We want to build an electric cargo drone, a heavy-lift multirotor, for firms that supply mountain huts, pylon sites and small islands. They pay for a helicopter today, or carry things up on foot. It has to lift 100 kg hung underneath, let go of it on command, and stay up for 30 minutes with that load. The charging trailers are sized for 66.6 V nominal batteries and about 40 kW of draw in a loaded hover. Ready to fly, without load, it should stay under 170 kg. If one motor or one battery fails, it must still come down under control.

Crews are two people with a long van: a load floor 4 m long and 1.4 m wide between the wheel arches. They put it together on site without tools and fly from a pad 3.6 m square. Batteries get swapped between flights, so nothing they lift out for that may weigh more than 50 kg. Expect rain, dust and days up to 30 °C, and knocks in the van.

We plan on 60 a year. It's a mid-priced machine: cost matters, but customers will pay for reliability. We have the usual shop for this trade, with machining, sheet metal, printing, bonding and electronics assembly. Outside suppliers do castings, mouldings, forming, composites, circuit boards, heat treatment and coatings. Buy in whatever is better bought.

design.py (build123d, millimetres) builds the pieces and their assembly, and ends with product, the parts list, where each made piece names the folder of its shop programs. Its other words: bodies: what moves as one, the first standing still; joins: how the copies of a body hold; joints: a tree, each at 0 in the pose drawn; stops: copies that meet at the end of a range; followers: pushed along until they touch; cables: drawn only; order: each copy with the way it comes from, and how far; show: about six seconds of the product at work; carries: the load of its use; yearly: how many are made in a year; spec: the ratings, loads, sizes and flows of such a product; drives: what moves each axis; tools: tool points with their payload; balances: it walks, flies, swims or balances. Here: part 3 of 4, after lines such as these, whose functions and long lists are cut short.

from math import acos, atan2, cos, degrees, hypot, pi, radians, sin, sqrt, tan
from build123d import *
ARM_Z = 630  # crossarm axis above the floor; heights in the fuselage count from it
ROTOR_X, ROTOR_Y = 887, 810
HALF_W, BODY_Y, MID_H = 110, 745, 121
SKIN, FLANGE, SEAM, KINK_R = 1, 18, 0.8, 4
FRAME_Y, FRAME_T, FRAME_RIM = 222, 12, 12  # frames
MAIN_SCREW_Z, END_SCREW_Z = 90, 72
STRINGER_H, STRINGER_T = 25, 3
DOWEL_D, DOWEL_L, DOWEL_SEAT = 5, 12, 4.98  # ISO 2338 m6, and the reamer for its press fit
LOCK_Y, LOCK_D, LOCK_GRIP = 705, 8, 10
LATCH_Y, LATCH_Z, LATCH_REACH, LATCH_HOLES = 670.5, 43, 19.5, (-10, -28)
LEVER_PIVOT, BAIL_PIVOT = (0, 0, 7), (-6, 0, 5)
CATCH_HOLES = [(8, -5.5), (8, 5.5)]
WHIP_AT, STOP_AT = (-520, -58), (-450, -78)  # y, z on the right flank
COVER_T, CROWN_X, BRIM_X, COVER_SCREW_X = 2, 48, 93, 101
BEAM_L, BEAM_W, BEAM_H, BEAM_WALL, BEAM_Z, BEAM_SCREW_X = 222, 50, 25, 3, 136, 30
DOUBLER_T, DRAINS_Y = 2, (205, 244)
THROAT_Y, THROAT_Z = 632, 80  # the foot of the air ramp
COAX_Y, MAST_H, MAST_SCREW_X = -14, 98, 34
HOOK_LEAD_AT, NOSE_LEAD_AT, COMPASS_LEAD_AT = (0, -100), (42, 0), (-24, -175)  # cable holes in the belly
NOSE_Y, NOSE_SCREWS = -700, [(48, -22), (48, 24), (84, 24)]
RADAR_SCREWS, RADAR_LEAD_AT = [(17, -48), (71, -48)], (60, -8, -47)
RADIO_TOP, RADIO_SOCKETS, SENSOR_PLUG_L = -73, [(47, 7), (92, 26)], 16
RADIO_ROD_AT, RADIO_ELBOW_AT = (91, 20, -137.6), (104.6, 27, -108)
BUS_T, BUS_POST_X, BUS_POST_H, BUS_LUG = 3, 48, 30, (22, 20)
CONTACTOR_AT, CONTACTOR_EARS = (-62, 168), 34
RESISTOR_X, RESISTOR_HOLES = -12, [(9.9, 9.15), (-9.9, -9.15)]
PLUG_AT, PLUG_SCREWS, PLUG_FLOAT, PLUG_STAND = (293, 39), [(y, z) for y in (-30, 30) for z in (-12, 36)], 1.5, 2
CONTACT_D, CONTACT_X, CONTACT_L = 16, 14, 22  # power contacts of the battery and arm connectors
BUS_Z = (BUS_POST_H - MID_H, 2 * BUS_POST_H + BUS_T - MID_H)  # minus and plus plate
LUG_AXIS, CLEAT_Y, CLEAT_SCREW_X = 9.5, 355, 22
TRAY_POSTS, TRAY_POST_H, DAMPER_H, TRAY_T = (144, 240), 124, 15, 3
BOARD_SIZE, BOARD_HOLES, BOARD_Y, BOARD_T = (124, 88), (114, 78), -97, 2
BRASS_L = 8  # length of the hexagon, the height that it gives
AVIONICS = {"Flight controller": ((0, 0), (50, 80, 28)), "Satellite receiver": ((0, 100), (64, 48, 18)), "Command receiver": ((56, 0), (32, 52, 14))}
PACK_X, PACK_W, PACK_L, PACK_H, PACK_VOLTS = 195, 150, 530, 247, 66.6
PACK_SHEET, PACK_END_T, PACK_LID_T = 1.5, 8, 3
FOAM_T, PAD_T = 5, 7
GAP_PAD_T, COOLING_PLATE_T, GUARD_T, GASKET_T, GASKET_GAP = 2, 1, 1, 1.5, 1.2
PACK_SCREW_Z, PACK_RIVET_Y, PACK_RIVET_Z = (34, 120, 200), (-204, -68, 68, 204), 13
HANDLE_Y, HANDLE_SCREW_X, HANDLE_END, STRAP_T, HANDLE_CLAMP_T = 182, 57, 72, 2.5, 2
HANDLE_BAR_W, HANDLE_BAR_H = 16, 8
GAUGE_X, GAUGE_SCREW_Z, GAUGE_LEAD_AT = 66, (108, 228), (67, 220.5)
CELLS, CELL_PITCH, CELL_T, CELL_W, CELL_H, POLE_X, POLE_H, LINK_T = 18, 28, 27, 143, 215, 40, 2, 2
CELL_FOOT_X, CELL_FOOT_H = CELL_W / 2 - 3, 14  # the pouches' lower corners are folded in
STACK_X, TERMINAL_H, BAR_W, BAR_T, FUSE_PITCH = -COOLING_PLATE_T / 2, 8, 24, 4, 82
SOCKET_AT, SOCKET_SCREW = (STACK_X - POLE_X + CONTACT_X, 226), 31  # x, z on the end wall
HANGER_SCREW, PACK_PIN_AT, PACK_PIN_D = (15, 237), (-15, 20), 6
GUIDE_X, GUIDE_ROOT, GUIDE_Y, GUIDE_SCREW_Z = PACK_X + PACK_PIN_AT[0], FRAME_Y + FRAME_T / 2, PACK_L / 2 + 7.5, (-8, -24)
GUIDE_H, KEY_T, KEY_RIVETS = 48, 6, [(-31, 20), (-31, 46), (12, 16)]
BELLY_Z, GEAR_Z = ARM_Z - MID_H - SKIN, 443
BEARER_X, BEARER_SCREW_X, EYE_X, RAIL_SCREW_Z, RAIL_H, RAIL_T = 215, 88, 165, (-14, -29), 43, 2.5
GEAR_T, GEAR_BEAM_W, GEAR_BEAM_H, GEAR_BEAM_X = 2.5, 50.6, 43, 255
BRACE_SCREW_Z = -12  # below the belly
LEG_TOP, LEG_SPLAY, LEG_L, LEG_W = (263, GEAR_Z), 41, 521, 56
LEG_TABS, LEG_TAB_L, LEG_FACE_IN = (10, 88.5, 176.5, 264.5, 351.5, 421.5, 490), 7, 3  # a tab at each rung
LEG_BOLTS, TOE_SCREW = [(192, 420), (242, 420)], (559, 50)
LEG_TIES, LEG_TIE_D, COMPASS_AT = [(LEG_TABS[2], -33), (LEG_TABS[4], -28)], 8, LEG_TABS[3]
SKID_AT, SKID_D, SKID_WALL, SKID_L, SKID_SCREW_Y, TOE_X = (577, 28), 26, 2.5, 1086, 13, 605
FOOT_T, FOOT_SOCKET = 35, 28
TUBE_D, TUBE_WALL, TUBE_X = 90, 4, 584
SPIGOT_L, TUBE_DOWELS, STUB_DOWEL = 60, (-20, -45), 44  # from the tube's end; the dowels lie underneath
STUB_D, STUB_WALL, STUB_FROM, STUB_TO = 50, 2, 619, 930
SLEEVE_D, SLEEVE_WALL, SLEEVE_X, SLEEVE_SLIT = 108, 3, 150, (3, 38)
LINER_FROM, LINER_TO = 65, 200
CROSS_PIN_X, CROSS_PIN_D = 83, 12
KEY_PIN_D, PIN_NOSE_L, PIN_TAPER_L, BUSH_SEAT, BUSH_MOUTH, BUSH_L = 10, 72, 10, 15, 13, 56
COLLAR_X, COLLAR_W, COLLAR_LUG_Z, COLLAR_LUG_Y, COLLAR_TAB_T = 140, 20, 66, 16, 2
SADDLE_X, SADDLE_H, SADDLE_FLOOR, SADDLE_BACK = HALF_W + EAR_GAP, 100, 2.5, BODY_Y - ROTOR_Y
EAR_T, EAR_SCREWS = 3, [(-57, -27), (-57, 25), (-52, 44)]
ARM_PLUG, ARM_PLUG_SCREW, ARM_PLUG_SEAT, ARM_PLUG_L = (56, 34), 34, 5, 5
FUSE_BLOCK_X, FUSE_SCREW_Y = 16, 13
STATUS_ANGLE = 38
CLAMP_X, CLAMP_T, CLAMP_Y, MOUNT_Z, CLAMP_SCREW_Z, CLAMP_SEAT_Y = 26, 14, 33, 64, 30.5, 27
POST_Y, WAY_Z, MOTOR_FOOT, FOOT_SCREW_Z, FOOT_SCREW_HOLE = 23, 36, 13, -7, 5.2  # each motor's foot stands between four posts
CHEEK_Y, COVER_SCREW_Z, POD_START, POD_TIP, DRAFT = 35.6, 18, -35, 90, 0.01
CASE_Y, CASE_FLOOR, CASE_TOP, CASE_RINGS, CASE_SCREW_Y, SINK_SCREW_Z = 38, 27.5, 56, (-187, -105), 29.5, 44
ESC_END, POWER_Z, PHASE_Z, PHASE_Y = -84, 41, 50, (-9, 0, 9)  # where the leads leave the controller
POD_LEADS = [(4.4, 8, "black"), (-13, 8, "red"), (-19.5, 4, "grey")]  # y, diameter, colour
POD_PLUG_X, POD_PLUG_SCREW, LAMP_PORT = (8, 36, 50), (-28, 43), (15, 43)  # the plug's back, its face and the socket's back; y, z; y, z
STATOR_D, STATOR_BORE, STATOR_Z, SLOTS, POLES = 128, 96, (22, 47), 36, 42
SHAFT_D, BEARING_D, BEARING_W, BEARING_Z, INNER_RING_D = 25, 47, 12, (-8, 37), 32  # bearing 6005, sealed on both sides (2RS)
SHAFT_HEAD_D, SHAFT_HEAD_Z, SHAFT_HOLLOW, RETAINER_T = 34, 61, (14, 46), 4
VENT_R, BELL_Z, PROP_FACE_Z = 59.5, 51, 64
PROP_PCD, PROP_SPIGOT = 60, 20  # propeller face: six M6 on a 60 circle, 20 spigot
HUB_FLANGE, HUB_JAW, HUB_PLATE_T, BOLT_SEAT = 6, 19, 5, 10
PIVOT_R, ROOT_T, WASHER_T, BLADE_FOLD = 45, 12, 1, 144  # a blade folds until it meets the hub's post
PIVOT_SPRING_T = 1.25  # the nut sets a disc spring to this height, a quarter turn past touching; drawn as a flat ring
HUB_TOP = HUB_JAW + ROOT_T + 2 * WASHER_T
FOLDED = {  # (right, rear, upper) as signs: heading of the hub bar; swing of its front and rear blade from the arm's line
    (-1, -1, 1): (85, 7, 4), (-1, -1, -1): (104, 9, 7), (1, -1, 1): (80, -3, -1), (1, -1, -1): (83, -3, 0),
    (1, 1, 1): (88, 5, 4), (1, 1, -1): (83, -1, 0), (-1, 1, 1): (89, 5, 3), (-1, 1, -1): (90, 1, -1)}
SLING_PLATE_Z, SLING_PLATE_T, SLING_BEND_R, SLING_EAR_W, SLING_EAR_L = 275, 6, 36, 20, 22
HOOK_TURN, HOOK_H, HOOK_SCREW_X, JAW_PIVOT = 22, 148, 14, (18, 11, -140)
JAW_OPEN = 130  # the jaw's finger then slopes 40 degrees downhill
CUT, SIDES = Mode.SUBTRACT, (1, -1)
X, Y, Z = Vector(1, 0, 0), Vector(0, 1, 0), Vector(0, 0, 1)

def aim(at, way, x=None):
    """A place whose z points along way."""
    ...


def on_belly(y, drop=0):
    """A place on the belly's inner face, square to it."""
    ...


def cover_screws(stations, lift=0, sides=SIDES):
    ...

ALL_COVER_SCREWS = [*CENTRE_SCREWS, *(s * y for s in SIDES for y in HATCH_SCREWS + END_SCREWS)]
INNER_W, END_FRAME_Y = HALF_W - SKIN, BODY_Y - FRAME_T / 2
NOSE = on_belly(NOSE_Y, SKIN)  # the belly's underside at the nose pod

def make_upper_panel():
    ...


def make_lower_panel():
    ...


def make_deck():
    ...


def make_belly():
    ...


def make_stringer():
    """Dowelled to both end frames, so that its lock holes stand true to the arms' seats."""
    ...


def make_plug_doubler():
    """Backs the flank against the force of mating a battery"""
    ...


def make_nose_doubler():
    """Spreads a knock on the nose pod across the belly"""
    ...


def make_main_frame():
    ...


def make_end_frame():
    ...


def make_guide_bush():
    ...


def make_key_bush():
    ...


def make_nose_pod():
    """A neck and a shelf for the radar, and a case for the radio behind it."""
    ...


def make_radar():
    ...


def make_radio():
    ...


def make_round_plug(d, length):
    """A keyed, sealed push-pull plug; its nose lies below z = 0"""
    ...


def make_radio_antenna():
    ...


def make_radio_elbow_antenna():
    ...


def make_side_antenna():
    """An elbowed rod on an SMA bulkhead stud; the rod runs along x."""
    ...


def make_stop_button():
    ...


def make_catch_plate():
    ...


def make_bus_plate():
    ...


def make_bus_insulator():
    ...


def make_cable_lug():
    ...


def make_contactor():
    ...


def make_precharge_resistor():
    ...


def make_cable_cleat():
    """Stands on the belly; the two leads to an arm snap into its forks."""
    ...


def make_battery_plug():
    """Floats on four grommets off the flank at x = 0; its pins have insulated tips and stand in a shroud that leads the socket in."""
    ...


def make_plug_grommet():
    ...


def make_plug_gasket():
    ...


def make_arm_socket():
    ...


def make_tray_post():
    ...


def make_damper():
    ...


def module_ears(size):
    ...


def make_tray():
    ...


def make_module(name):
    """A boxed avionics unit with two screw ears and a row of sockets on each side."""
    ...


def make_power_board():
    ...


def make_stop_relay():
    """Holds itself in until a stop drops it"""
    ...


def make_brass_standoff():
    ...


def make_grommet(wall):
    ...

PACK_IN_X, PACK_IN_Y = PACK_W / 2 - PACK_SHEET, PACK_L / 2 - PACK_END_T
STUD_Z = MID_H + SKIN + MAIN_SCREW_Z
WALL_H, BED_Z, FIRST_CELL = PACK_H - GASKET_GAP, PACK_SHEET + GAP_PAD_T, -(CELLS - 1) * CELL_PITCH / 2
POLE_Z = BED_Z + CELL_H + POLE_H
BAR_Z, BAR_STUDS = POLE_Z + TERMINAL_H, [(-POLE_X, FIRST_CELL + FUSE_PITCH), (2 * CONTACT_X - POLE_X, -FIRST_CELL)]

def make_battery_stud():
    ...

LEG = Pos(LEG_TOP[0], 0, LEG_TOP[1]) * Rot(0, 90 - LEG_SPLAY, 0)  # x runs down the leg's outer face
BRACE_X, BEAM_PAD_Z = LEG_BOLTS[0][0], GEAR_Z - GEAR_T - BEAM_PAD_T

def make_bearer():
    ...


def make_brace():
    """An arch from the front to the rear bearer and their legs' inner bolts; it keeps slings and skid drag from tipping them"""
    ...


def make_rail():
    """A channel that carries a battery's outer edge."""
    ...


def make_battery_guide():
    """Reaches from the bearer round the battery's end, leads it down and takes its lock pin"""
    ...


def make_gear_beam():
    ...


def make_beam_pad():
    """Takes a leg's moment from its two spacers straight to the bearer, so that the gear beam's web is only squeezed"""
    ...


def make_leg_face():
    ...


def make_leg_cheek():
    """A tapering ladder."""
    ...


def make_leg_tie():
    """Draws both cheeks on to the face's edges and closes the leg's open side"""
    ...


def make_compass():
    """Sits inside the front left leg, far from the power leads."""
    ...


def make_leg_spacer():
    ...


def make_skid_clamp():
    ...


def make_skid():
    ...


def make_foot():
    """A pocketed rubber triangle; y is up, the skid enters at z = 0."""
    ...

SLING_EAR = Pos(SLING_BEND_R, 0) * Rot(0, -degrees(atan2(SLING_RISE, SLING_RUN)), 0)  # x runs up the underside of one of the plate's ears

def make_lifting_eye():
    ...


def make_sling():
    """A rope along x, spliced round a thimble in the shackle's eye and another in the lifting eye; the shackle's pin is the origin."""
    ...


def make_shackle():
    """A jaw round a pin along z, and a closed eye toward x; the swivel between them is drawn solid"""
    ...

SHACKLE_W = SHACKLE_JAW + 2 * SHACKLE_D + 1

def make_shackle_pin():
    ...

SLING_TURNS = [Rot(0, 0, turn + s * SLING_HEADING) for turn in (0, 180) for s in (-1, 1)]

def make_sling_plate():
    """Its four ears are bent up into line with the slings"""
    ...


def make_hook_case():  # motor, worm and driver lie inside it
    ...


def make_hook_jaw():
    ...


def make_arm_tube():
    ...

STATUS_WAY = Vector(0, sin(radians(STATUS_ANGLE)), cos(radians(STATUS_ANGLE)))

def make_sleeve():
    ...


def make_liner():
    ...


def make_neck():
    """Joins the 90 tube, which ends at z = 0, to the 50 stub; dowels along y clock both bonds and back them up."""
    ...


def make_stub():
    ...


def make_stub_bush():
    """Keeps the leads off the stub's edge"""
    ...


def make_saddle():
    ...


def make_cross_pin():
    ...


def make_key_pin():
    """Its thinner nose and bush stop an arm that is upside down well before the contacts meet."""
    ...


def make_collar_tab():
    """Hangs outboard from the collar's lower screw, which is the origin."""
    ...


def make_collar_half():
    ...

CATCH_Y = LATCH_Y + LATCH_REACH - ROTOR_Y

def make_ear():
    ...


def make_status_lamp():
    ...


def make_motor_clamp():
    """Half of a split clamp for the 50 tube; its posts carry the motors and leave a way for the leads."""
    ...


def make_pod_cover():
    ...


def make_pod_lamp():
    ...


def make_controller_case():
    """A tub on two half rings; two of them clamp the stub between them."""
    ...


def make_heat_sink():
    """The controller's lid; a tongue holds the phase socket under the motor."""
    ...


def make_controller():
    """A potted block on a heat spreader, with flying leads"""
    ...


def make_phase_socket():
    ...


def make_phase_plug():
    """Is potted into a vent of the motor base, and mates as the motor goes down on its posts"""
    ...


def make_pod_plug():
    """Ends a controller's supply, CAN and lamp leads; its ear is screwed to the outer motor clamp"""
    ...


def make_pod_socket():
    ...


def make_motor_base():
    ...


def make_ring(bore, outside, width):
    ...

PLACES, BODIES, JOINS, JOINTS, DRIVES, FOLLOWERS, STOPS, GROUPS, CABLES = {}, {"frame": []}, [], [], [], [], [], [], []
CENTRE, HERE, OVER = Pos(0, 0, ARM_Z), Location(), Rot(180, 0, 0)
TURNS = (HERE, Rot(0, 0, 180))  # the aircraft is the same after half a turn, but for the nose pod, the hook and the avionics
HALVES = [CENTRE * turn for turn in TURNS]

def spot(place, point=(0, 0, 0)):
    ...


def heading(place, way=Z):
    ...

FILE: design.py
def screw(at, way):
    """A screw's place: its head lies toward way."""
    return aim(at, way)


class Stage:
    """A run of assembly steps. Its copies join one body; a named stage is built aside."""

    def __init__(self, body, name=None):
        self.body, self.name, self.steps = body, name, []

    def copy(self, piece, place, body=None):
        PLACES.setdefault(piece, []).append(place)
        name = f"{piece}-{len(PLACES[piece])}"
        BODIES.setdefault(body or self.body, []).append(name)
        return name

    def step(self, names, way, travel, **how):
        self.steps.append({"put": names, "from": way, "travel": travel, **how})

    def fit(self, piece, frame, places=(HERE,), way=Z, travel=40, body=None):
        """Copies at places in a frame; each comes from way, in its own axes."""
        names = [self.copy(piece, frame * place, body) for place in places]
        ways = [heading(frame * place, way) for place in places]
        for k, one in enumerate(ways):
            if one not in ways[:k]:
                self.step([name for name, other in zip(names, ways) if other == one], one, travel)
        return names

    def one(self, piece, place, way=Z, travel=40, body=None):
        return self.fit(piece, place, way=way, travel=travel, body=body)[0]

    def take(self, stage, way, travel):
        GROUPS.append({"group": stage.name, "steps": stage.steps})
        self.step(["@" + stage.name], way, travel)


def join(how, first, *others):
    JOINS.extend([other, first, how] for other in others)


def joint(name, kind, on, place, axis=Z, **more):
    JOINTS.append({"name": name, "type": kind, "on": on, "moves": name, "at": spot(place), "axis": heading(place, axis), **more})
    return name


def cable(d, colour, body, frame, *corners):
    """A cable along straight runs, with bends of 3.1 diameters' radius between them."""
    points = [Vector(c) for c in corners]
    ways = [(b - a).normalized() for a, b in zip(points, points[1:])]
    stops = [(points[0], ways[0])]
    for corner, a, b in zip(points[1:], ways, ways[1:]):
        half = radians(a.get_angle(b)) / 2
        run = max(3.1 * d * tan(half), d)
        stops += [(corner - a * run, a), (corner + (b - a).normalized() * run * tan(half / 2), (a + b).normalized()), (corner + b * run, b)]
    stops.append((points[-1], ways[-1]))
    stops = [s for s, following in zip(stops, stops[1:]) if (following[0] - s[0]).dot(s[1]) > 0.5] + stops[-1:]
    CABLES.append({"d": d, "finish": colour + " rubber", "through": [[body, spot(frame, p), heading(frame, w)] for p, w in stops]})


def fit_hull(line):
    belly = line.one("Belly", CENTRE)
    mains = line.fit("Main frame", CENTRE, [turn * Pos(0, FRAME_Y) for turn in TURNS])
    ends = []
    for half, end in zip(HALVES, ("rear", "front")):
        seat = Stage("frame", end + " arm seat")
        ends.append(seat.one("End frame", half * Pos(0, END_FRAME_Y)))
        join("press", ends[-1], *[seat.one(bush, half * aim((s * CROSS_PIN_X, BODY_Y, 0), -Y)) for s, bush in zip(SIDES, ("Guide bush", "Key bush"))])
        line.take(seat, [0, 0, 1], 40)
    join("glue", belly, *mains, *ends)
    uppers = []
    for half, side in zip(HALVES, ("right", "left")):
        stringer = line.one("Stringer", half * Pos(INNER_W - STRINGER_T / 2, 0), X)
        dowels = line.fit("Dowel", half, [aim((INNER_W - DOWEL_L - 0.1, s * END_FRAME_Y, 0), X) for s in SIDES])
        for dowel, end_frame in zip(dowels, ends if side == "right" else ends[::-1]):
            join("press", end_frame, dowel)
        lower = line.one("Lower panel", half, X)
        flank = Stage("frame", side + " flank")
        upper = flank.one("Upper panel", half)
        join("press", upper, *flank.fit("Clinch nut M3", half, [p * OVER for p in cover_screws(ALL_COVER_SCREWS, -SKIN, [1])], travel=10))
        doubler = flank.one("Plug doubler", half, -X)
        join("glue", upper, doubler)
        line.take(flank, heading(half, X), 40)
        uppers.append(upper)
        join("glue", lower, belly, stringer, *mains, *ends)
        join("glue", upper, stringer, *mains, *ends)
        line.fit("Button screw M4x8", half, [screw((HALF_W, s * END_FRAME_Y, z * END_SCREW_Z), X) for s in SIDES for z in SIDES])
        line.fit("Button screw M5x10", half, [screw((HALF_W, s * FRAME_Y, -MAIN_SCREW_Z), X) for s in SIDES])
        line.fit("Battery stud", half, [aim((HALF_W, s * FRAME_Y, MAIN_SCREW_Z), X) for s in SIDES])
        line.fit("Button screw M5x16", half, [screw((HALF_W + 6.8, s * FRAME_Y, MAIN_SCREW_Z), X) for s in SIDES])
        mounts = [aim((INNER_W - DOUBLER_T, PLUG_AT[0] + y, PLUG_AT[1] + z), X) for y, z in PLUG_SCREWS]
        join("snap", doubler, *line.fit("Plug grommet", half, mounts))
        join("glue", upper, line.one("Plug gasket", half * Pos(HALF_W, *PLUG_AT), X))
        line.one("Battery plug", half * Pos(HALF_W, *PLUG_AT), X)
        line.fit("Shoulder screw", half, [p * Pos(0, 0, -PLUG_STAND) * OVER for p in mounts])
        line.one("Side antenna", half * aim((HALF_W, *WHIP_AT), X, Z))
        line.one("Antenna nut", half * aim((INNER_W, *WHIP_AT), -X))
        line.one("Stop button", half * aim((HALF_W, *STOP_AT), X))
        line.one("Stop button nut", half * aim((INNER_W, *STOP_AT), -X))
        line.one("Arm socket", half * Pos(0, BODY_Y - FRAME_T), -Y)
        line.fit("Button screw M3x12", half, [screw((s * ARM_PLUG_SCREW, BODY_Y - FRAME_T - 4, 0), -Y) for s in SIDES])
    join("snap", belly, *line.fit("Grommet", CENTRE, [Pos(*HOOK_LEAD_AT, -MID_H - SKIN), Pos(*COMPASS_LEAD_AT, -MID_H - SKIN), NOSE * Pos(*NOSE_LEAD_AT)]))
    join("glue", belly, line.one("Nose doubler", CENTRE * on_belly(NOSE_Y)))
    fit_bus(line)
    fit_nose_pod(line)
    deck = line.one("Deck", CENTRE)
    join("glue", deck, *uppers, *mains, *ends)
    join("snap", deck, *line.fit("Grommet", CENTRE, [Pos(0, s * (FRAME_Y + COAX_Y), MID_H) for s in SIDES]))
    return ends


TRAY_Z = TRAY_POST_H + DAMPER_H + TRAY_T - MID_H


def fit_bus(line):
    posts = [Pos(s * BUS_POST_X, 0) for s in SIDES]
    for z, pole in zip(BUS_Z, ("minus", "plus")):
        level = CENTRE * Pos(0, 0, z)
        lugs = [turn * Pos(s * BUS_LUG[0], BUS_LUG[1]) for turn in TURNS for s in SIDES]
        line.fit("Bus insulator", level * Pos(0, 0, -BUS_POST_H), posts)
        bus = Stage("frame", pole + " bus")
        bus.one("Bus plate", level)
        bus.fit("Cable lug", level * Pos(0, 0, BUS_T), lugs)
        bus.fit("Cap screw M8x16", level * Pos(0, 0, BUS_T + 3), lugs)
        bus.fit("Lock nut M8", level, [p * OVER for p in lugs])
        line.take(bus, [0, 0, 1], 40)
    line.fit("Lock nut M5", CENTRE * Pos(0, 0, BUS_Z[1] + BUS_T), posts)
    under = Pos(0, 0, -MID_H - SKIN)
    line.fit("Button screw M5x10", CENTRE * under, [p * OVER for p in posts])
    for half in HALVES:
        line.one("Contactor", half * Pos(*CONTACTOR_AT, -MID_H))
        line.fit("Button screw M4x8", half * under * Pos(*CONTACTOR_AT), [Pos(0, s * CONTACTOR_EARS) * OVER for s in SIDES])
        line.one("Precharge resistor", half * Pos(RESISTOR_X, CONTACTOR_AT[1], -MID_H))
        line.fit("Rivet 3x3", half * under * Pos(RESISTOR_X, CONTACTOR_AT[1]), [Pos(*p) * OVER for p in RESISTOR_HOLES])
    for half, end in zip(HALVES, ("rear", "front")):
        cleat, foot, feet = Stage("frame", end + " cleat"), half * on_belly(CLEAT_Y), [Pos(s * CLEAT_SCREW_X, 0) * OVER for s in SIDES]
        join("press", cleat.one("Cable cleat", foot), *cleat.fit("Insert M4", foot, feet))  # the inserts are melted in
        line.take(cleat, heading(foot), 40)
        line.fit("Button screw M4x8", foot * Pos(0, 0, -SKIN), feet)


def fit_nose_pod(line):
    nose, pod = CENTRE * NOSE, Stage("frame", "nose pod")
    join("press", pod.one("Nose pod", nose), *pod.fit("Insert M4", nose, [Pos(*p) for p in NOSE_SCREWS]))  # the inserts are melted in
    radar = pod.one("Radar", nose, -Y)
    pod.fit("Button screw M4x10", nose, [Pos(*p, -33) for p in RADAR_SCREWS])
    radio = pod.one("Radio", nose, Y, 50)
    pod.fit("Button screw M3x12", nose, [screw((33, y, -120), -X) for y in (8, 28)])
    pod.one("Radio antenna", nose * Pos(*RADIO_ROD_AT) * OVER)
    pod.one("Radio elbow antenna", nose * aim(RADIO_ELBOW_AT, X, -Z))
    line.take(pod, heading(nose, -Z), 40)
    line.fit("Button screw M4x10", nose, [Pos(*p, SKIN + DOUBLER_T) for p in NOSE_SCREWS])
    join("press", radar, line.one("Sensor plug", nose * aim(RADAR_LEAD_AT, Y), travel=60))
    for p in RADIO_SOCKETS:
        plug = line.copy("Sensor plug", nose * Pos(*p, RADIO_TOP))
        line.steps.append({"put": [plug], "path": [heading(nose, Z * 8), heading(nose, Y * 50)]})
        join("press", radio, plug)


def fit_avionics(line):
    corners = GridLocations(*TRAY_POSTS, 2, 2).locations
    top = CENTRE * Pos(0, 0, TRAY_Z)
    line.fit("Tray post", CENTRE * Pos(0, 0, -MID_H), corners)
    line.fit("Button screw M4x10", CENTRE * Pos(0, 0, -MID_H - SKIN) * OVER, corners)
    line.fit("Damper", CENTRE * Pos(0, 0, TRAY_POST_H - MID_H), corners)
    tray = Stage("frame", "avionics tray")
    tray.one("Tray", top * Pos(0, 0, -TRAY_T))
    for name, (at, size) in AVIONICS.items():
        tray.one(name, top * Pos(*at))
        tray.fit("Button screw M3x6", top * Pos(*at, 3), [Pos(*p) for p in module_ears(size)])
    board, feet = top * Pos(0, BOARD_Y), GridLocations(*BOARD_HOLES, 2, 2).locations
    tray.fit("Standoff", board, feet)
    tray.fit("Nut M3", board * Pos(0, 0, -TRAY_T) * OVER, feet)
    circuit = Stage("frame", "fitted power board")
    relays = [Pos(-30, s * 18, BRASS_L + BOARD_T) for s in SIDES]  # one in each pack's channel
    join("glue", circuit.one("Power board", board * Pos(0, 0, BRASS_L)), *circuit.fit("Stop relay", board, relays))  # soldered
    tray.take(circuit, [0, 0, 1], 40)
    tray.fit("Button screw M3x6", board * Pos(0, 0, BRASS_L + BOARD_T), feet)
    line.take(tray, [0, 0, 1], 130)
    line.fit("Lock nut M4", top, corners)

def fit_top(line):
    line.one("Centre cover", CENTRE)
    for half, end in zip(HALVES, ("rear", "front")):
        line.one("Hatch", half)
        cover = Stage("frame", end + " cover")
        join("glue", cover.one("End cover", half), cover.one("Air filter", half * Pos(0, THROAT_Y - 2 - FOAM_T / 2, THROAT_Z - 2), -Y))
        line.take(cover, [0, 0, 1], 40)
    line.fit("Button screw M3x6", CENTRE, cover_screws(ALL_COVER_SCREWS, SKIN + COVER_T))
    for half, end in zip(HALVES, ("rear", "front")):
        foot = half * Pos(0, FRAME_Y, BEAM_Z)
        line.one("Beam seat", foot)
        beam = Stage("frame", end + " mast beam")
        join("snap", beam.one("Mast beam", foot * Pos(0, 0, BEAM_H / 2)), beam.one("Beam grommet", foot * Pos(0, COAX_Y), -Z))
        line.take(beam, [0, 0, 1], 40)
        line.fit("Cap screw M5x25", foot, [Pos(s * BEAM_SCREW_X, 0, BEAM_WALL) for s in SIDES], travel=60)
        antenna = line.one("Satellite antenna", foot * Pos(0, 0, BEAM_H))
        join("glue", line.one("Mast", foot * Pos(0, 0, BEAM_H), travel=90), antenna)
        line.fit("Button screw M3x8", foot, [screw((s * MAST_SCREW_X, s * (BEAM_W / 2 + 4), BEAM_H / 2 + 3), Y * s) for s in SIDES], travel=15)


COMPASS = TURNS[1] * Pos(0, FRAME_Y) * LEG * Pos(COMPASS_AT, 17 + GEAR_T - LEG_W / 2, -LEG_FACE_IN - GEAR_T)


def fit_gear(line):
    stations = [Pos(0, s * FRAME_Y) for s in SIDES]
    line.fit("Bearer", Pos(0, 0, BELLY_Z), stations, -Z)
    line.fit("Gear beam", Pos(0, 0, GEAR_Z), stations, -Z)
    for k, corner in enumerate(p * turn for p in stations for turn in TURNS):
        pad = Stage("frame", f"beam pad {k + 1}")
        pad.one("Beam pad", corner * Pos(0, 0, BEAM_PAD_Z))
        pad.fit("Leg spacer", corner, [aim((x, 0, z), Y) for x, z in LEG_BOLTS], travel=60)
        line.take(pad, [0, 0, -1], 50)
    line.fit("Cap screw M6x90", Pos(0, 0, BEAM_PAD_Z), [p * Pos(s * BEARER_SCREW_X, 0) * OVER for p in stations for s in SIDES], travel=130)
    rails = []
    for turn in TURNS:
        guides = [Pos(GUIDE_X, 0, BELLY_Z) * end * Pos(0, GUIDE_ROOT) for end in TURNS]
        line.fit("Battery guide", turn, guides, Y)
        line.fit("Button screw M5x20", turn, [p * screw((0, -FRAME_T, z), -Y) for p in guides for z in GUIDE_SCREW_Z])
        line.one("Brace", turn * Pos(BRACE_X, 0, BELLY_Z), X, 80)
        line.fit("Cap screw M6x25", turn, [screw((BRACE_X, s * GUIDE_ROOT, BELLY_Z + BRACE_SCREW_Z), Y * s) for s in SIDES], travel=60)
        rails.append(line.one("Rail", turn * Pos(BEARER_X, 0, BELLY_Z), X))
        line.fit("Button screw M6x12", turn, [screw((BEARER_X + RAIL_T, s * FRAME_Y, BELLY_Z + z), X) for s in SIDES for z in RAIL_SCREW_Z])
        bolts = [aim((x, s * FRAME_Y, z), Y * s) for x, z in LEG_BOLTS for s in SIDES]  # the inner two screw into the brace
        for p in stations:  # the tabs carry, the ties hold them home, and epoxy takes up their play
            leg = Stage("frame", f"leg {len(PLACES.get('Leg face', [])) + 1}")
            face = leg.one("Leg face", turn * p * LEG * Pos(0, 0, -LEG_FACE_IN))
            cheeks = [leg.one("Leg cheek", turn * p * LEG * Pos(0, (GEAR_T - LEG_W) / 2), -Y)]
            ties = [aim((s, 0, z), Y) for s, z in LEG_TIES]
            leg.fit("Leg tie", turn * p * LEG, ties, travel=60)
            cheeks.append(leg.one("Leg cheek", turn * p * LEG * Pos(0, (LEG_W - GEAR_T) / 2), Y))
            leg.fit("Button screw M4x10", turn * p * LEG, [tie * end * Pos(0, 0, LEG_W / 2) for tie in ties for end in (HERE, OVER)])
            join("glue", face, *cheeks)
            if turn is TURNS[1] and p is stations[0]:
                join("glue", leg.one("Compass", COMPASS, -Z, 80), face, cheeks[0])
            line.take(leg, heading(turn, X), 100)
        line.fit("Button screw M8x70", turn, [p * Pos(0, 0, LEG_W / 2) for p in bolts], travel=80)
        line.fit("Lock nut M8", turn, [p * OVER * Pos(0, 0, LEG_W / 2) for p in bolts[2:]])
        axis = turn * Pos(SKID_AT[0], 0, SKID_AT[1])
        line.fit("Skid clamp", axis, stations, -X, 80)
        line.fit("Button screw M5x12", turn, [p * screw((TOE_SCREW[0], s * LEG_W / 2, TOE_SCREW[1]), Y * s) for p in stations for s in SIDES])
        skid = line.one("Skid", axis, Y, 820)
        line.fit("Set screw M6x16", axis, [p * screw((SKID_D / 2 + 16, s * SKID_SCREW_Y, 0), X) for p in stations for s in SIDES])
        join("press", skid, *line.fit("Foot", axis, [aim((0, s * (SKID_L / 2 - FOOT_SOCKET), 0), Y * s, -X * s) for s in SIDES]))
    return rails


def fit_hook(line):
    hook = Stage("frame", "load hook")
    top = Pos(0, 0, SLING_PLATE_Z) * Rot(0, 0, HOOK_TURN)
    case, jaw = hook.copy("Hook case", top), hook.copy("Hook jaw", top * Pos(*JAW_PIVOT), "hook jaw")
    hook.step([case, jaw], [0, 0, 1], 40)
    plate = hook.one("Sling plate", Pos(0, 0, SLING_PLATE_Z))
    hook.fit("Button screw M6x16", top, [Pos(s * HOOK_SCREW_X, 0, SLING_PLATE_T) for s in SIDES])
    joint("hook jaw", "hinge", "frame", top * Pos(*JAW_PIVOT), X, range=[0, JAW_OPEN])
    DRIVES.append({"joint": "hook jaw", "by": [case, jaw], "rated": 20, "peak": 40, "speed": 90, "brake": True})  # the brake is its self-locking worm
    line.fit("Lifting eye", HERE, [turn * Pos(hypot(EYE_X, FRAME_Y), 0, BEAM_PAD_Z) * OVER for turn in SLING_TURNS])
    line.take(hook, [0, -1, 0], 60)
    for turn in SLING_TURNS:
        low = Pos(0, 0, SLING_PLATE_Z) * turn * SLING_EAR * Pos(SLING_EAR_L, 0, SLING_PLATE_T / 2)
        shackle = line.one("Shackle", low, X, 30)
        join("linked", plate, line.one("Shackle pin", low * Pos(0, 0, SHACKLE_W / 2), travel=SHACKLE_W + 2))
        line.steps.append({"put": [line.copy("Sling", low)], "in_place": "tied"})  # spliced through both eyes
    return jaw, spot(top * Pos(*JAW_PIVOT), (0, -12, -25))


def fit_rotor(module, mount, name, hand, pose):
    """One motor and its propeller on a mounting face."""
    rotor, flip = name + " rotor", OVER if heading(mount)[2] < 0 else HERE
    core = Stage(module.body, name + " motor")
    base = core.one("Motor base", mount)
    inner_rings = []
    for z, way in zip(BEARING_Z, (-Z, Z)):
        outer, inner = core.copy("Bearing outer ring", mount * Pos(0, 0, z)), core.copy("Bearing inner ring", mount * Pos(0, 0, z), rotor)
        core.step([outer, inner], heading(mount, way), 30)
        join("press", base, outer)
        inner_rings.append(inner)
        if z == BEARING_Z[0]:
            core.one("Bearing spacer", mount * Pos(0, 0, z + BEARING_W), body=rotor)
    stator = core.one("Stator", mount)
    join("glue", base, stator, core.one("Phase plug", mount, -Z))

    spun = Pos(mount.position) * Rot(0, 0, pose[0]) * flip
    can = Stage(rotor, name + " bell")
    bell, shaft, magnets = can.one("Bell", spun), can.one("Shaft", spun, travel=80), can.one("Magnet ring", spun, -Z, 70)
    join("glue", bell, magnets)
    join("press", shaft, bell, *inner_rings)
    core.take(can, heading(mount), 70)  # the motor is closed in a bench press, and goes on the arm as a tested unit
    retainer = spun * Pos(0, 0, BEARING_Z[0]) * OVER
    core.one("Shaft retainer", retainer, body=rotor)
    join("glue", shaft, core.one("Button screw M10x20", retainer * Pos(0, 0, RETAINER_T), body=rotor))  # thread-locker
    module.take(core, heading(mount), 40)
    module.fit("Cap screw M5x16", mount, [screw((x * CLAMP_X, s * CLAMP_SEAT_Y, FOOT_SCREW_Z), Y * s) for s in SIDES for x in SIDES])
    joint(rotor, "hinge", module.body, Pos(mount.position), Z * hand)
    DRIVES.append({"joint": rotor, "by": [stator, magnets], "rated": 24, "peak": 42, "speed": 14400, "brake": False})

    face, pivots = spun * Pos(0, 0, PROP_FACE_Z), [Pos(s * PIVOT_R, 0) for s in (-1, 1)]
    hub = Stage(rotor, name + " hub")
    boss = hub.one("Hub", face)
    hub.fit("Pivot bolt", face * Pos(0, 0, BOLT_SEAT), [p * OVER for p in pivots], travel=55)
    module.take(hub, heading(mount), 30)
    join("glue", bell, *module.fit("Cap screw M6x16", face * Pos(0, 0, HUB_FLANGE), PolarLocations(PROP_PCD / 2, 6, 30).locations, body=rotor))  # thread-locker
    module.fit("Thrust washer", face * Pos(0, 0, HUB_JAW), pivots, body=rotor)
    inboard, blades = 180 * (mount.position.X > 0), []
    for pivot, swing, letter in zip(pivots, pose[1:], "AB"):
        root = Pos((face * pivot * Pos(0, 0, HUB_JAW + WASHER_T + ROOT_T / 2)).position)
        blade = module.copy("Blade CCW" if hand > 0 else "Blade CW", root * Rot(0, 0, inboard + swing), f"{name} blade {letter}")
        straight = (pose[0] + 180 * (letter == "A") - inboard - swing + 180) % 360 - 180
        blades.append((blade, f"{name} blade {letter}", root, straight))
    for blade, *_ in blades[::hand * round(heading(mount)[2]) * (1 if inboard else -1)]:  # the one that is overlapped goes first
        module.step([blade], heading(mount), 50)
    washers = module.fit("Thrust washer", face * Pos(0, 0, HUB_TOP - WASHER_T), pivots, body=rotor)
    module.one("Hub plate", face * Pos(0, 0, HUB_TOP), body=rotor)
    join("glue", boss, module.one("Button screw M6x16", face * Pos(0, 0, HUB_TOP + HUB_PLATE_T), body=rotor))  # thread-locker
    module.fit("Pivot spring", face * Pos(0, 0, HUB_TOP + HUB_PLATE_T), pivots, body=rotor)
    module.fit("Lock nut M8", face * Pos(0, 0, HUB_TOP + HUB_PLATE_T + PIVOT_SPRING_T), pivots, body=rotor)
    # A blade's range starts where it lies stowed beside its partner; with the partner open it can fold on to the post on that side too
    for (blade, hinge, root, straight), washer in zip(blades, washers):
        joint(hinge, "hinge", rotor, root, range=sorted([0, straight + (BLADE_FOLD if straight > 0 else -BLADE_FOLD)]), holds_by=[washer, blade])
        OPENED[hinge] = straight


OPENED = {}


def fit_pod(module, pod, name, right, rear):
    arm, levels = module.body, (HERE, OVER)
    clamps = [level * Pos(s * CLAMP_X, 0) for level in levels for s in SIDES]
    halves = module.fit("Motor clamp", pod, clamps, Y)
    for half, place in zip(halves[1::2], clamps[1::2]):  # shims fill the cover's draft under its inner screws
        join("glue", half, module.one("Shim", pod * place * aim((0, CLAMP_Y, 0), Y), travel=10))
    module.fit("Cap screw M5x40", pod, [p * screw((0, CLAMP_SEAT_Y, CLAMP_SCREW_Z), Y) for p in clamps], travel=60)
    module.fit("Controller case", pod, levels)
    seats = [level * Pos(x, CASE_SCREW_Y) for level in levels for x in CASE_RINGS]
    module.fit("Cap screw M4x65", pod, [p * Pos(0, 0, CASE_FLOOR) for p in seats], travel=100)
    module.fit("Lock nut M4", pod, [p * OVER * Pos(0, 0, CASE_FLOOR) for p in seats])
    (back, face, _), plugs = POD_PLUG_X, []
    for level, height in zip(levels, ("upper", "lower")):
        unit = Stage(arm, f"{name} {height} controller")
        join("glue", unit.one("Heat sink", pod * level), unit.one("Controller", pod * level, -Z), unit.one("Phase socket", pod * level, -Z))  # heat-conducting adhesive
        module.take(unit, heading(pod * level), 40)
        module.fit("Button screw M3x8", pod * level, [screw((x, s * CASE_Y, SINK_SCREW_Z), Y * s) for s in SIDES for x in CASE_RINGS])
        plugs.append(module.one("Pod plug", pod * level, X))
        module.one("Button screw M3x8", pod * level * screw((face, *POD_PLUG_SCREW), X))
        join("press", plugs[-1], module.one("Pod socket", pod * level, X))  # its latch isn't drawn
        for y, d, colour in POD_LEADS:
            cable(d, colour, arm, pod * level, (ESC_END, y, POWER_Z), (back, y, POWER_Z))
        for y in PHASE_Y:
            cable(6, "black", arm, pod * level, (ESC_END, y, PHASE_Z), (-VENT_R - 8.5, y, PHASE_Z))
            cable(6, "black", arm, pod * level * Pos(1 - VENT_R, y, MOUNT_Z), (0, 0, 13), (0, 0, STATOR_Z[0] - 3.5))
    for level, height, up in zip(levels, ("upper", "lower"), SIDES):
        fit_rotor(module, pod * level * Pos(0, 0, MOUNT_Z), f"{name} {height}", -right * rear * up, FOLDED[right, rear, up])
    join("press", plugs[0], module.one("Lamp plug", pod * aim((face, *LAMP_PORT), X)))
    cap = Stage(arm, name + " pod cover")
    join("glue", cap.one("Pod cover", pod), cap.one("Pod lamp", pod * aim((POD_TIP, 0, 0), X)))
    module.take(cap, heading(pod, X), 110)
    module.fit("Button screw M5x12", pod, [screw((-CLAMP_X, s * CHEEK_Y, 0), Y * s) for s in SIDES])
    module.fit("Button screw M4x8", pod, [screw((CLAMP_X, s * CHEEK_Y, up * COVER_SCREW_Z), Y * s) for s in SIDES for up in SIDES])
    cable(3, "grey", arm, pod, (ESC_END, *LAMP_PORT), (back, *LAMP_PORT))
    service_loop = [(76, 27, 32), (76, 27, -50), (50, 27, -50), (50, 27, 22), (72, 16, 24)]  # lets the cover come off before the lamp is unplugged
    cable(3, "grey", arm, pod, (face + 12, *LAMP_PORT), (58, *LAMP_PORT), *service_loop, (84, 6, 13))


def wire_arm(arm, axis, side):
    """From the branch fuses along the tube, and round in the pod cover to the controllers' plugs."""
    for up in SIDES:
        leads = [(up * side * y, d, colour) for y, d, colour in POD_LEADS]
        for (y, d, colour), lane in zip(sorted(leads[:2], reverse=True) + leads[2:], (6, -6, -18)):
            z, turn = (-up * 9, 75) if d > 4 else (0, 66)
            way = [(FUSE_BLOCK_X, lane, -up * 11.5), (300, lane, -up * 11.5), (520, y, z), (ROTOR_X + turn, y, z), (ROTOR_X + turn, y, up * POWER_Z), (ROTOR_X + POD_PLUG_X[2], y, up * POWER_Z)]
            cable(d, colour, arm, axis, *[(side * a, b, c) for a, b, c in way])


def fit_arm(line, half, end, rear, end_frame):
    arm, axis = end + " arm", half * Pos(0, ROTOR_Y)
    module = Stage(arm, arm + " module")
    arm_tube = module.one("Arm tube", axis)
    liners = module.fit("Liner", axis, [aim((s * LINER_FROM, 0, 0), X * s, Z) for s in SIDES], travel=540)
    join("glue", arm_tube, *liners)
    sleeve = module.one("Sleeve", axis, X, 760)
    saddle = module.one("Saddle", axis, -Y, 60)
    join("glue", sleeve, saddle, module.one("Status lamp", axis * aim((0, 0, 0), STATUS_WAY, X)))
    for s, pin in zip(SIDES, ("Cross pin", "Key pin")):
        module.one(pin, axis * aim((s * CROSS_PIN_X, SADDLE_BACK, 0), Y), -Z, 130)
    module.fit("Button screw M6x16", axis, [screw((s * CROSS_PIN_X, SLEEVE_D / 2, 0), Y) for s in SIDES])
    catches = {}
    for s, turn in zip(SIDES, TURNS):
        out = s * (SADDLE_X + EAR_T)
        module.one("Ear", axis * Pos(s * (SADDLE_X + EAR_T / 2), 0), -Y, 60)
        module.fit("Button screw M4x10", axis, [screw((out, y, z), X * s) for y, z in EAR_SCREWS], travel=15)
        catch = axis * aim((out, CATCH_Y, LATCH_Z), X * s, Y)
        catches[s] = module.one("Catch plate", catch)
        module.fit("Button screw M3x4", catch, [Pos(*p, 1) for p in CATCH_HOLES])
        collar = axis * Pos(s * COLLAR_X, 0)
        module.fit("Collar half", collar, (HERE, OVER), Y, 70)
        top = screw((0, COLLAR_LUG_Y, COLLAR_LUG_Z), Y)
        module.one("Thumb screw", collar * top)
        module.one("Collar tab", collar * Pos(0, -COLLAR_LUG_Y - COLLAR_TAB_T / 2, -COLLAR_LUG_Z) * turn, -Z)
        module.one("Cap screw M6x30", collar * OVER * top * Pos(0, 0, COLLAR_TAB_T))
        neck = module.one("Neck", axis * aim((s * TUBE_X, 0, 0), X * s, -Y * s), travel=SPIGOT_L + 10)
        pod = axis * turn * Pos(ROTOR_X, 0)
        stub = module.one("Stub", pod, X, 60)
        join("glue", neck, arm_tube, stub)
        dowels = [(x, TUBE_D / 2 - DOWEL_L) for x in TUBE_DOWELS] + [(STUB_DOWEL, STUB_D / 2 - STUB_WALL - 0.5)]
        join("press", neck, *module.fit("Dowel", axis * turn, [aim((TUBE_X + x, 0, -r), -Z) for x, r in dowels]))
        join("press", stub, module.one("Stub bush", pod * aim((STUB_TO - ROTOR_X, 0, 0), X)))
        fit_pod(module, pod, f"{end} {'right' if s * rear > 0 else 'left'}", s * rear, rear)
        wire_arm(arm, axis, s)
    seat = axis * Pos(0, SADDLE_BACK + ARM_PLUG_SEAT)
    feed = Stage(arm, arm + " feed")
    feed.one("Arm plug", seat)
    feed.one("Branch fuses", seat)
    feed.fit("Button screw M6x10", seat, [Pos(s * CONTACT_X, FUSE_SCREW_Y, 3) for s in SIDES])
    module.take(feed, heading(seat, -Y), 90)
    module.fit("Button screw M3x8", seat, [screw((s * ARM_PLUG_SCREW, -3, 0), -Y) for s in SIDES])
    line.take(module, heading(half, Y), 90)
    over_tube = [(0, 48.6 * sin(radians(a)), 48.6 * cos(radians(a))) for a in range(STATUS_ANGLE - 112, STATUS_ANGLE + 1, 16)]
    cable(2, "grey", arm, axis, (0, SADDLE_BACK + ARM_PLUG_SEAT + ARM_PLUG_L, 8), *over_tube, STATUS_WAY * SLEEVE_D / 2)

    released = {}
    for s in SIDES:
        name, latch = f"{end} {'right' if s * rear > 0 else 'left'}", half * aim((s * (HALF_W + EAR_T), LATCH_Y, LATCH_Z), X * s, Y)
        pin = half * aim((s * (SADDLE_X + EAR_T), LOCK_Y, 0), X * s)
        line.one("Arm lock pin", pin, body=name + " pin")
        released[joint(name + " pin", "slide", "frame", pin, range=[0, 22], comes_out=True)] = 22
        line.one("Latch pad", latch)
        parts = [line.copy("Latch base", latch), line.copy("Latch lever", latch, name + " latch"), line.copy("Latch bail", latch, name + " bail")]
        line.steps.append({"put": parts, "path": [heading(latch, (3, 0, 0.5)), heading(latch, (0, 0, 30))]})
        line.fit("Rivet 3x5", latch, [Pos(x, 0, -EAR_T - SKIN) * OVER for x in LATCH_HOLES], travel=15)
        released[joint(name + " latch", "hinge", "frame", latch * Pos(*LEVER_PIVOT), Y, range=[0, 80])] = 80
        released[joint(name + " bail", "hinge", name + " latch", latch * Pos(*BAIL_PIVOT), -Y, range=[0, 120])] = 120
        FOLLOWERS.append({"joint": name + " bail", "between": [parts[2], catches[s]], "toward": -1})  # a finger lays the bail on its catch
    joint(arm, "slide", "frame", axis, Y, range=[0, PIN_NOSE_L + 18], comes_out=True, after=released)
    STOPS.append({"joint": arm, "at": 0, "between": [saddle, end_frame]})


def fit_battery(line, turn, side, rail):
    name, floor = side + " battery", turn * Pos(PACK_X, 0, BELLY_Z)
    pack, middle = Stage(name, name + " pack"), floor * Pos(STACK_X, 0)
    tray = pack.one("Battery floor", floor)
    walls = [tray, pack.one("Battery socket end", floor * Pos(0, PACK_L / 2), Y), pack.one("Battery end", floor * Pos(0, -PACK_L / 2), -Y),
             pack.one("Battery outer side", floor * Pos(PACK_IN_X, 0), X), pack.one("Battery inner side", floor * Pos(-PACK_W / 2, 0), -X)]
    pack.fit("Button screw M4x8", floor, [screw((s * PACK_W / 2, e * (PACK_L - PACK_END_T) / 2, z), X * s) for s in SIDES for e in SIDES for z in PACK_SCREW_Z])
    pack.fit("Rivet 3x3", floor, [screw((s * PACK_W / 2, y, PACK_RIVET_Z), X * s) for s in SIDES for y in PACK_RIVET_Y])
    for s in SIDES:
        pack.one("Battery key", floor * Pos(0, s * (PACK_L + KEY_T) / 2), Y * s)
        pack.fit("Rivet 3x8", floor, [screw((x, s * (PACK_L / 2 + KEY_T), z), Y * s) for x, z in KEY_RIVETS])
    plate = pack.one("Cooling plate", floor * Pos(PACK_IN_X - COOLING_PLATE_T / 2, 0, 21), travel=240)
    join("glue", walls[3], plate)
    pads = pack.fit("Floor pad", middle * Pos(0, 0, PACK_SHEET), travel=260)
    pads += pack.fit("End pad", middle, [Pos(0, s * (PACK_IN_Y - PAD_T / 2), BED_Z) for s in SIDES], travel=260)
    pads += pack.fit("Side pad", middle, [Pos(s * (PACK_IN_X + STACK_X - GAP_PAD_T / 2), 0, 21) for s in SIDES], travel=240)
    for wall, pad in zip([*walls[:3], plate, walls[4]], pads):  # the pads are self-adhesive
        join("glue", wall, pad)
    stack, poles, bar_top = Stage(name, name + " stack"), middle * Pos(0, 0, POLE_Z), middle * Pos(0, 0, BAR_Z)
    cells = stack.fit("Cell", middle, [Pos(0, FIRST_CELL + k * CELL_PITCH, BED_Z) * TURNS[k % 2] for k in range(CELLS)])
    gaps = [Pos(0, FIRST_CELL + (k + 0.5) * CELL_PITCH) for k in range(CELLS - 1)]
    for cell, pad in zip(cells, stack.fit("Cell pad", middle * Pos(0, 0, BED_Z + 5), gaps, travel=220)):
        join("glue", cell, pad)
    for k, link in enumerate(stack.fit("Cell link", poles, [gap * Pos(SIDES[k % 2] * POLE_X, 0) for k, gap in enumerate(gaps)], travel=60)):
        join("weld", link, cells[k], cells[k + 1])
    join("glue", cells[0], *stack.fit("Edge guard", middle, [end * Pos(CELL_FOOT_X + GUARD_T / 2, 0, BED_Z) for end in TURNS], X))
    terminals = [Pos(-POLE_X, s * FIRST_CELL) for s in SIDES]
    for cell, terminal in zip((cells[0], cells[-1]), stack.fit("Pack terminal", poles, terminals, travel=60)):
        join("weld", cell, terminal)
    pack.take(stack, [0, 0, 1], 260)
    join("glue", pads[0], *cells)
    hangers = [aim((-PACK_W / 2, s * FRAME_Y, STUD_Z), -X, -Y) for s in SIDES]
    pack.fit("Hanger", floor, hangers)
    pack.fit("Button screw M4x8", floor, [p * Pos(s * HANGER_SCREW[0], HANGER_SCREW[1] - STUD_Z, -PACK_SHEET) * OVER for p in hangers for s in SIDES], travel=15)
    join("glue", pack.one("Battery monitor", middle * Pos(0, 0, BED_Z + CELL_H), travel=60), *cells[5:13:7])
    plus, studs = Stage(name, name + " plus bar"), [Pos(*p) for p in BAR_STUDS]
    bar = plus.one("Plus bar", bar_top * Pos(0, 0, -BAR_T))
    join("press", bar, *plus.fit("Clinch stud M6x16", bar_top * Pos(0, 0, -BAR_T), studs, -Z))
    join("glue", bar, plus.one("Bar insulator", poles * Pos(0, 0, LINK_T), -Z), plus.one("Current sensor", bar_top * Pos(-POLE_X, 45)))
    pack.take(plus, [0, 0, 1], 60)
    pack.one("Pack fuse", bar_top * terminals[0])
    socket = floor * Pos(SOCKET_AT[0], PACK_L / 2, SOCKET_AT[1])
    pack.one("Battery socket", socket, Y)
    pack.fit("Button screw M4x12", socket, [screw((s * SOCKET_SCREW, 5, 0), Y) for s in SIDES])
    pack.fit("Lock nut M6", bar_top * Pos(0, 0, BAR_T), terminals + studs)
    gauge = floor * Pos(GAUGE_X, PACK_L / 2)
    pack.one("Charge gauge", gauge, Y)
    pack.fit("Button screw M3x8", gauge, [screw((0, 3, z), Y) for z in GAUGE_SCREW_Z])
    bars = [Pos(0, s * HANDLE_Y, WALL_H - HANDLE_BAR_H / 2) for s in SIDES]
    pack.fit("Handle bar", floor, bars)
    pack.fit("Button screw M4x8", floor, [p * screw((s * PACK_W / 2, 0, 0), X * s) for p in bars for s in SIDES])
    pack.one("Lid gasket", floor * Pos(0, 0, PACK_H - GASKET_T))
    pack.one("Battery lid", floor * Pos(0, 0, PACK_H))
    top = floor * Pos(0, 0, PACK_H + PACK_LID_T)
    pack.fit("Handle", top, [Pos(0, s * HANDLE_Y) for s in SIDES])
    strap_ends = [turn * Pos(HANDLE_SCREW_X, s * HANDLE_Y, STRAP_T) for turn in TURNS for s in SIDES]
    pack.fit("Handle clamp", top, strap_ends)
    pack.fit("Button screw M5x16", top * Pos(0, 0, HANDLE_CLAMP_T), strap_ends)
    line.take(pack, [0, 0, 1], 340)

    port, loom = BED_Z + CELL_H + 12, POLE_Z + LINK_T + 1.5
    x = SOCKET_AT[0] - STACK_X
    cable(4, "grey", name, middle, (5, 146, port), (5, 196, port + 2), (x, 206, port + 2), (x, PACK_IN_Y - 1, port + 2))
    cable(3, "grey", name, middle, (1, 45, port), (11 - POLE_X, 45, port + 1))
    cable(3, "grey", name, floor, (8.5, 135, port), (GAUGE_LEAD_AT[0], 135, port), (GAUGE_LEAD_AT[0], 230, GAUGE_LEAD_AT[1]), (GAUGE_LEAD_AT[0], PACK_IN_Y - 1, GAUGE_LEAD_AT[1]))
    for s, reach in zip(SIDES, (-FIRST_CELL, 190)):  # balance looms lie along both rows; the core that each drops at every link isn't drawn
        for e in SIDES:
            cable(3, "grey", name, middle, (s * 11, e * 8, loom + 0.5), (s * 19, e * 26, loom), (s * 19, e * reach, loom))
    pins = {}
    for s, letter in zip(SIDES, "AB"):
        pin = floor * aim((PACK_PIN_AT[0], s * GUIDE_Y, PACK_PIN_AT[1]), Y * s)
        line.one("Battery lock pin", pin, body=f"{name} pin {letter}")
        pins[joint(f"{name} pin {letter}", "slide", "frame", pin, range=[0, 22], comes_out=True)] = 22
    joint(name, "slide", "frame", floor, range=[0, 120], comes_out=True, after=pins, holds_by="hand")
    STOPS.append({"joint": name, "at": 0, "between": [tray, rail]})


def wire_fuselage():
    minus, plus = (z + BUS_T + LUG_AXIS for z in BUS_Z)
    lane, lug, socket = BUS_LUG[0], BUS_LUG[1] + 40, BODY_Y - FRAME_T - 22
    (x, y), terminal, (py, pz), px = CONTACTOR_AT, 70 - MID_H, PLUG_AT, HALF_W - 10
    port, board, plugs = TRAY_Z + 8, TRAY_Z + BRASS_L + BOARD_T, RADIO_TOP + SENSOR_PLUG_L
    for half, s in zip(HALVES, SIDES):
        cable(15, "red", "frame", half, (lane, lug, plus), (lane, 420, plus), (14, 640, -4), (14, socket, -4))
        cable(15, "black", "frame", half, (-lane, lug, minus), (-lane, 380, minus), (-14, 640, -4), (-14, socket, -4))
        cable(15, "black", "frame", half, (px, py - 9, pz - 4), (50, py - 9, pz - 4), (48, 190, -70), (lane, 100, minus), (lane, lug, minus))
        cable(15, "red", "frame", half, (px, py + 9, pz - 4), (10, py + 9, pz - 4), (x, py + 9, terminal), (x, y + 26, terminal))
        cable(15, "red", "frame", half, (x, y - 26, terminal), (x + 4, y - 42, terminal), (-lane, lug + 17, plus), (-lane, lug, plus))
        cable(3, "red", "frame", half * Pos(0, y), (RESISTOR_X, -24.5, 7 - MID_H), (RESISTOR_X, -38, 7 - MID_H), (x + 22, -38, 14 - MID_H), (x + 22, -30, terminal), (x + 10, -20, terminal))
        cable(5, "grey", "frame", half, (0, socket, 10), (0, 640, 14), (-32, 420, 66), (-32, 60, 66), (-32, 30, port + 12), (-25, 16, port))
        cable(3, "grey", "frame", half, (px, py - 6, pz + 10), (72, py - 6, pz + 10), (38, 140, 56), (33, 30, 50), (25, 14, port))
        cable(3, "black", "frame", half, (0, FRAME_Y, BEAM_Z + BEAM_H - 6), (0, FRAME_Y + COAX_Y, BEAM_Z + 11), (0, FRAME_Y + COAX_Y, 80), (42, s * 100 + 20, 76), (42, s * 100, port + 6), (32, s * 100, port))
        cable(3, "black", "frame", half, (HALF_W - 7, *WHIP_AT), (86, *WHIP_AT), (86, -200, -20), (92, -150, 60), (s * 84, -40, 72), (s * 84, -14, port + 4), (s * 72, -14, port))
        for way, d, colour, plug in (([(px, py + 6, pz + 10), (64, py + 6, pz + 10), (64, 160, 84)], 5, "red", "supply"),
                                     ([(HALF_W - 30, *STOP_AT), (62, *STOP_AT), (80, -330, 4), (74, -200, 4), (70, -165, 84)], 4, "grey", "stop"),
                                     ([(RESISTOR_X, y + 24.5, 7 - MID_H), (RESISTOR_X, y + 36, 7 - MID_H), (RESISTOR_X, y + 30, 84)], 3, "red", "precharge"),
                                     ([(x - 14, y, 62 - MID_H), (x - 14, y, 84)], 4, "grey", "coil")):
            u, v = BOARD_PLUGS[plug][s < 0]
            cable(d, colour, "frame", half, *way, (s * u, s * (v + BOARD_Y), 84), (s * u, s * (v + BOARD_Y), board))
    for plug, d, way in (("controller A", 4, [(-38, -40, 60), (-38, -14, port + 4), (-25, -6, port)]),
                         ("controller B", 4, [(36, -50, 74), (34, -26, port + 22), (25, -14, port)]),
                         ("remote stop", 3, [(66, -44, 70), (66, -40, port), (66, -26, port)]),
                         ("nose", 5, [(60, -190, 70), (42, -420, 62), (42, -660, 40), spot(NOSE, (*NOSE_LEAD_AT, 50)), spot(NOSE, (*NOSE_LEAD_AT, -8)),
                                      *[spot(NOSE, (*RADIO_SOCKETS[0], z)) for z in (-32, plugs)]]),
                         ("hook", 5, [(0, -165, 70), (0, -165, -100), (*HOOK_LEAD_AT, -100), (*HOOK_LEAD_AT, -190), (0, 0, -280), (0, 0, SLING_PLATE_Z - ARM_Z)])):
        u, v = BOARD_PLUGS[plug][0]
        cable(d, "black", "frame", CENTRE, (u, v + BOARD_Y, board), (u, v + BOARD_Y, 70), *way)
    (x, y, z), (u, v) = RADAR_LEAD_AT, RADIO_SOCKETS[1]
    cable(4, "black", "frame", CENTRE * NOSE, (u, v, plugs), (u, v, z + 5), (x, v, z), (x, y + SENSOR_PLUG_L, z))
    x, y = COMPASS_LEAD_AT
    up_the_leg = [spot(COMPASS, p) for p in ((-18, 0, -10), (-205, 0, -10), (-222, -38, -22))]
    cable(3, "black", "frame", HERE, *up_the_leg, (-250, y, 452), (x, y, 452), (x, y, ARM_Z + 96), (-46, -30, ARM_Z + 96), (-46, -14, ARM_Z + port), (-25, -14, ARM_Z + port))
    cable(4, "grey", "frame", CENTRE, (25, 0, port), (40, 0, port))
    cable(4, "grey", "frame", CENTRE, (14, 40, port), (14, 76, port))


BOARD_PLUGS = {"supply": [(-55, 18), (-55, -18)], "coil": [(-44, 37), (-44, -37)], "precharge": [(-29, 37), (-29, -37)], "stop": [(-11, 37), (-11, -37)],
               "remote stop": [(9, 37)], "hook": [(9, -37)], "controller A": [(34, 37)], "controller B": [(34, -37)], "nose": [(55, 0)]}

LINE = Stage("frame")
END_FRAMES = fit_hull(LINE)
fit_avionics(LINE)
RAILS = fit_gear(LINE)
HOOK_JAW, HOOK_POINT = fit_hook(LINE)
for arm_place in zip(HALVES, ("rear", "front"), SIDES, END_FRAMES):
    fit_arm(LINE, *arm_place)
fit_top(LINE)
for battery_place in zip(TURNS, ("right", "left"), RAILS):
    fit_battery(LINE, *battery_place)
wire_fuselage()


def copies(name, piece):
    return [place * piece for place in PLACES[name]]


if __name__ == "__main__":
    assembly = Compound(children=[
        *copies("Belly", make_belly()),  # Belly
        *copies("Main frame", make_main_frame()),  # Main frame
        *copies("End frame", make_end_frame()),  # End frame
        *copies("Guide bush", make_guide_bush()),  # Guide bush
        *copies("Key bush", make_key_bush()),  # Key bush
        *copies("Stringer", make_stringer()),  # Stringer
        *copies("Lower panel", make_lower_panel()),  # Lower panel
        *copies("Upper panel", make_upper_panel()),  # Upper panel
        *copies("Plug doubler", make_plug_doubler()),  # Plug doubler
        *copies("Battery stud", make_battery_stud()),  # Battery stud
        *copies("Battery plug", make_battery_plug()),  # Battery plug
        *copies("Plug grommet", make_plug_grommet()),  # Plug grommet
        *copies("Plug gasket", make_plug_gasket()),  # Plug gasket
        *copies("Side antenna", make_side_antenna()),  # Side antenna
        *copies("Stop button", make_stop_button()),  # Stop button
        *copies("Arm socket", make_arm_socket()),  # Arm socket
        *copies("Grommet", make_grommet(SKIN)),  # Grommet
        *copies("Nose doubler", make_nose_doubler()),  # Nose doubler

        *copies("Bus insulator", make_bus_insulator()),  # Bus insulator
        *copies("Bus plate", make_bus_plate()),  # Bus plate
        *copies("Cable lug", make_cable_lug()),  # Cable lug
        *copies("Contactor", make_contactor()),  # Contactor
        *copies("Precharge resistor", make_precharge_resistor()),  # Precharge resistor
        *copies("Cable cleat", make_cable_cleat()),  # Cable cleat
        *copies("Nose pod", make_nose_pod()),  # Nose pod
        *copies("Radar", make_radar()),  # Radar
        *copies("Radio", make_radio()),  # Radio
        *copies("Sensor plug", make_round_plug(10, SENSOR_PLUG_L)),  # Sensor plug
        *copies("Radio antenna", make_radio_antenna()),  # Radio antenna
        *copies("Radio elbow antenna", make_radio_elbow_antenna()),  # Radio elbow antenna
        *copies("Deck", make_deck()),  # Deck
        *copies("Tray post", make_tray_post()),  # Tray post
        *copies("Damper", make_damper()),  # Damper
        *copies("Tray", make_tray()),  # Tray
        *copies("Flight controller", make_module("Flight controller")),  # Flight controller
        *copies("Satellite receiver", make_module("Satellite receiver")),  # Satellite receiver
        *copies("Command receiver", make_module("Command receiver")),  # Command receiver
        *copies("Standoff", make_brass_standoff()),  # Standoff
        *copies("Power board", make_power_board()),  # Power board
        *copies("Stop relay", make_stop_relay()),  # Stop relay
        *copies("Bearer", make_bearer()),  # Bearer
        *copies("Brace", make_brace()),  # Brace
        *copies("Gear beam", make_gear_beam()),  # Gear beam
        *copies("Beam pad", make_beam_pad()),  # Beam pad
        *copies("Battery guide", make_battery_guide()),  # Battery guide
        *copies("Rail", make_rail()),  # Rail
        *copies("Leg spacer", make_leg_spacer()),  # Leg spacer
        *copies("Leg face", make_leg_face()),  # Leg face
        *copies("Leg cheek", make_leg_cheek()),  # Leg cheek
        *copies("Leg tie", make_leg_tie()),  # Leg tie
        *copies("Compass", make_compass()),  # Compass
        *copies("Skid clamp", make_skid_clamp()),  # Skid clamp
        *copies("Skid", make_skid()),  # Skid
        *copies("Foot", make_foot()),  # Foot
        *copies("Hook case", make_hook_case()),  # Hook case
        *copies("Hook jaw", make_hook_jaw()),  # Hook jaw
        *copies("Sling plate", make_sling_plate()),  # Sling plate
        *copies("Lifting eye", make_lifting_eye()),  # Lifting eye
        *copies("Sling", make_sling()),  # Sling
        *copies("Shackle", make_shackle()),  # Shackle
        *copies("Shackle pin", make_shackle_pin()),  # Shackle pin
        *copies("Arm tube", make_arm_tube()),  # Arm tube
        *copies("Liner", make_liner()),  # Liner
        *copies("Sleeve", make_sleeve()),  # Sleeve
        *copies("Saddle", make_saddle()),  # Saddle
        *copies("Status lamp", make_status_lamp()),  # Status lamp
        *copies("Cross pin", make_cross_pin()),  # Cross pin
        *copies("Key pin", make_key_pin()),  # Key pin
        *copies("Ear", make_ear()),  # Ear
        *copies("Catch plate", make_catch_plate()),  # Catch plate
        *copies("Collar half", make_collar_half()),  # Collar half
        *copies("Collar tab", make_collar_tab()),  # Collar tab
        *copies("Neck", make_neck()),  # Neck
        *copies("Stub", make_stub()),  # Stub
        *copies("Stub bush", make_stub_bush()),  # Stub bush
        *copies("Motor clamp", make_motor_clamp()),  # Motor clamp
        *copies("Shim", make_ring(5.3, 10, 0.5)),  # Shim
        *copies("Controller case", make_controller_case()),  # Controller case
        *copies("Heat sink", make_heat_sink()),  # Heat sink
        *copies("Controller", make_controller()),  # Controller
        *copies("Phase socket", make_phase_socket()),  # Phase socket
        *copies("Phase plug", make_phase_plug()),  # Phase plug
        *copies("Pod plug", make_pod_plug()),  # Pod plug
        *copies("Pod socket", make_pod_socket()),  # Pod socket
        *copies("Lamp plug", make_round_plug(8, 12)),  # Lamp plug
        *copies("Pod cover", make_pod_cover()),  # Pod cover
        *copies("Pod lamp", make_pod_lamp()),  # Pod lamp
        *copies("Motor base", make_motor_base()),  # Motor base
        *copies("Bearing outer ring", make_ring(INNER_RING_D + 0.2, BEARING_D, BEARING_W)),  # Bearing outer ring
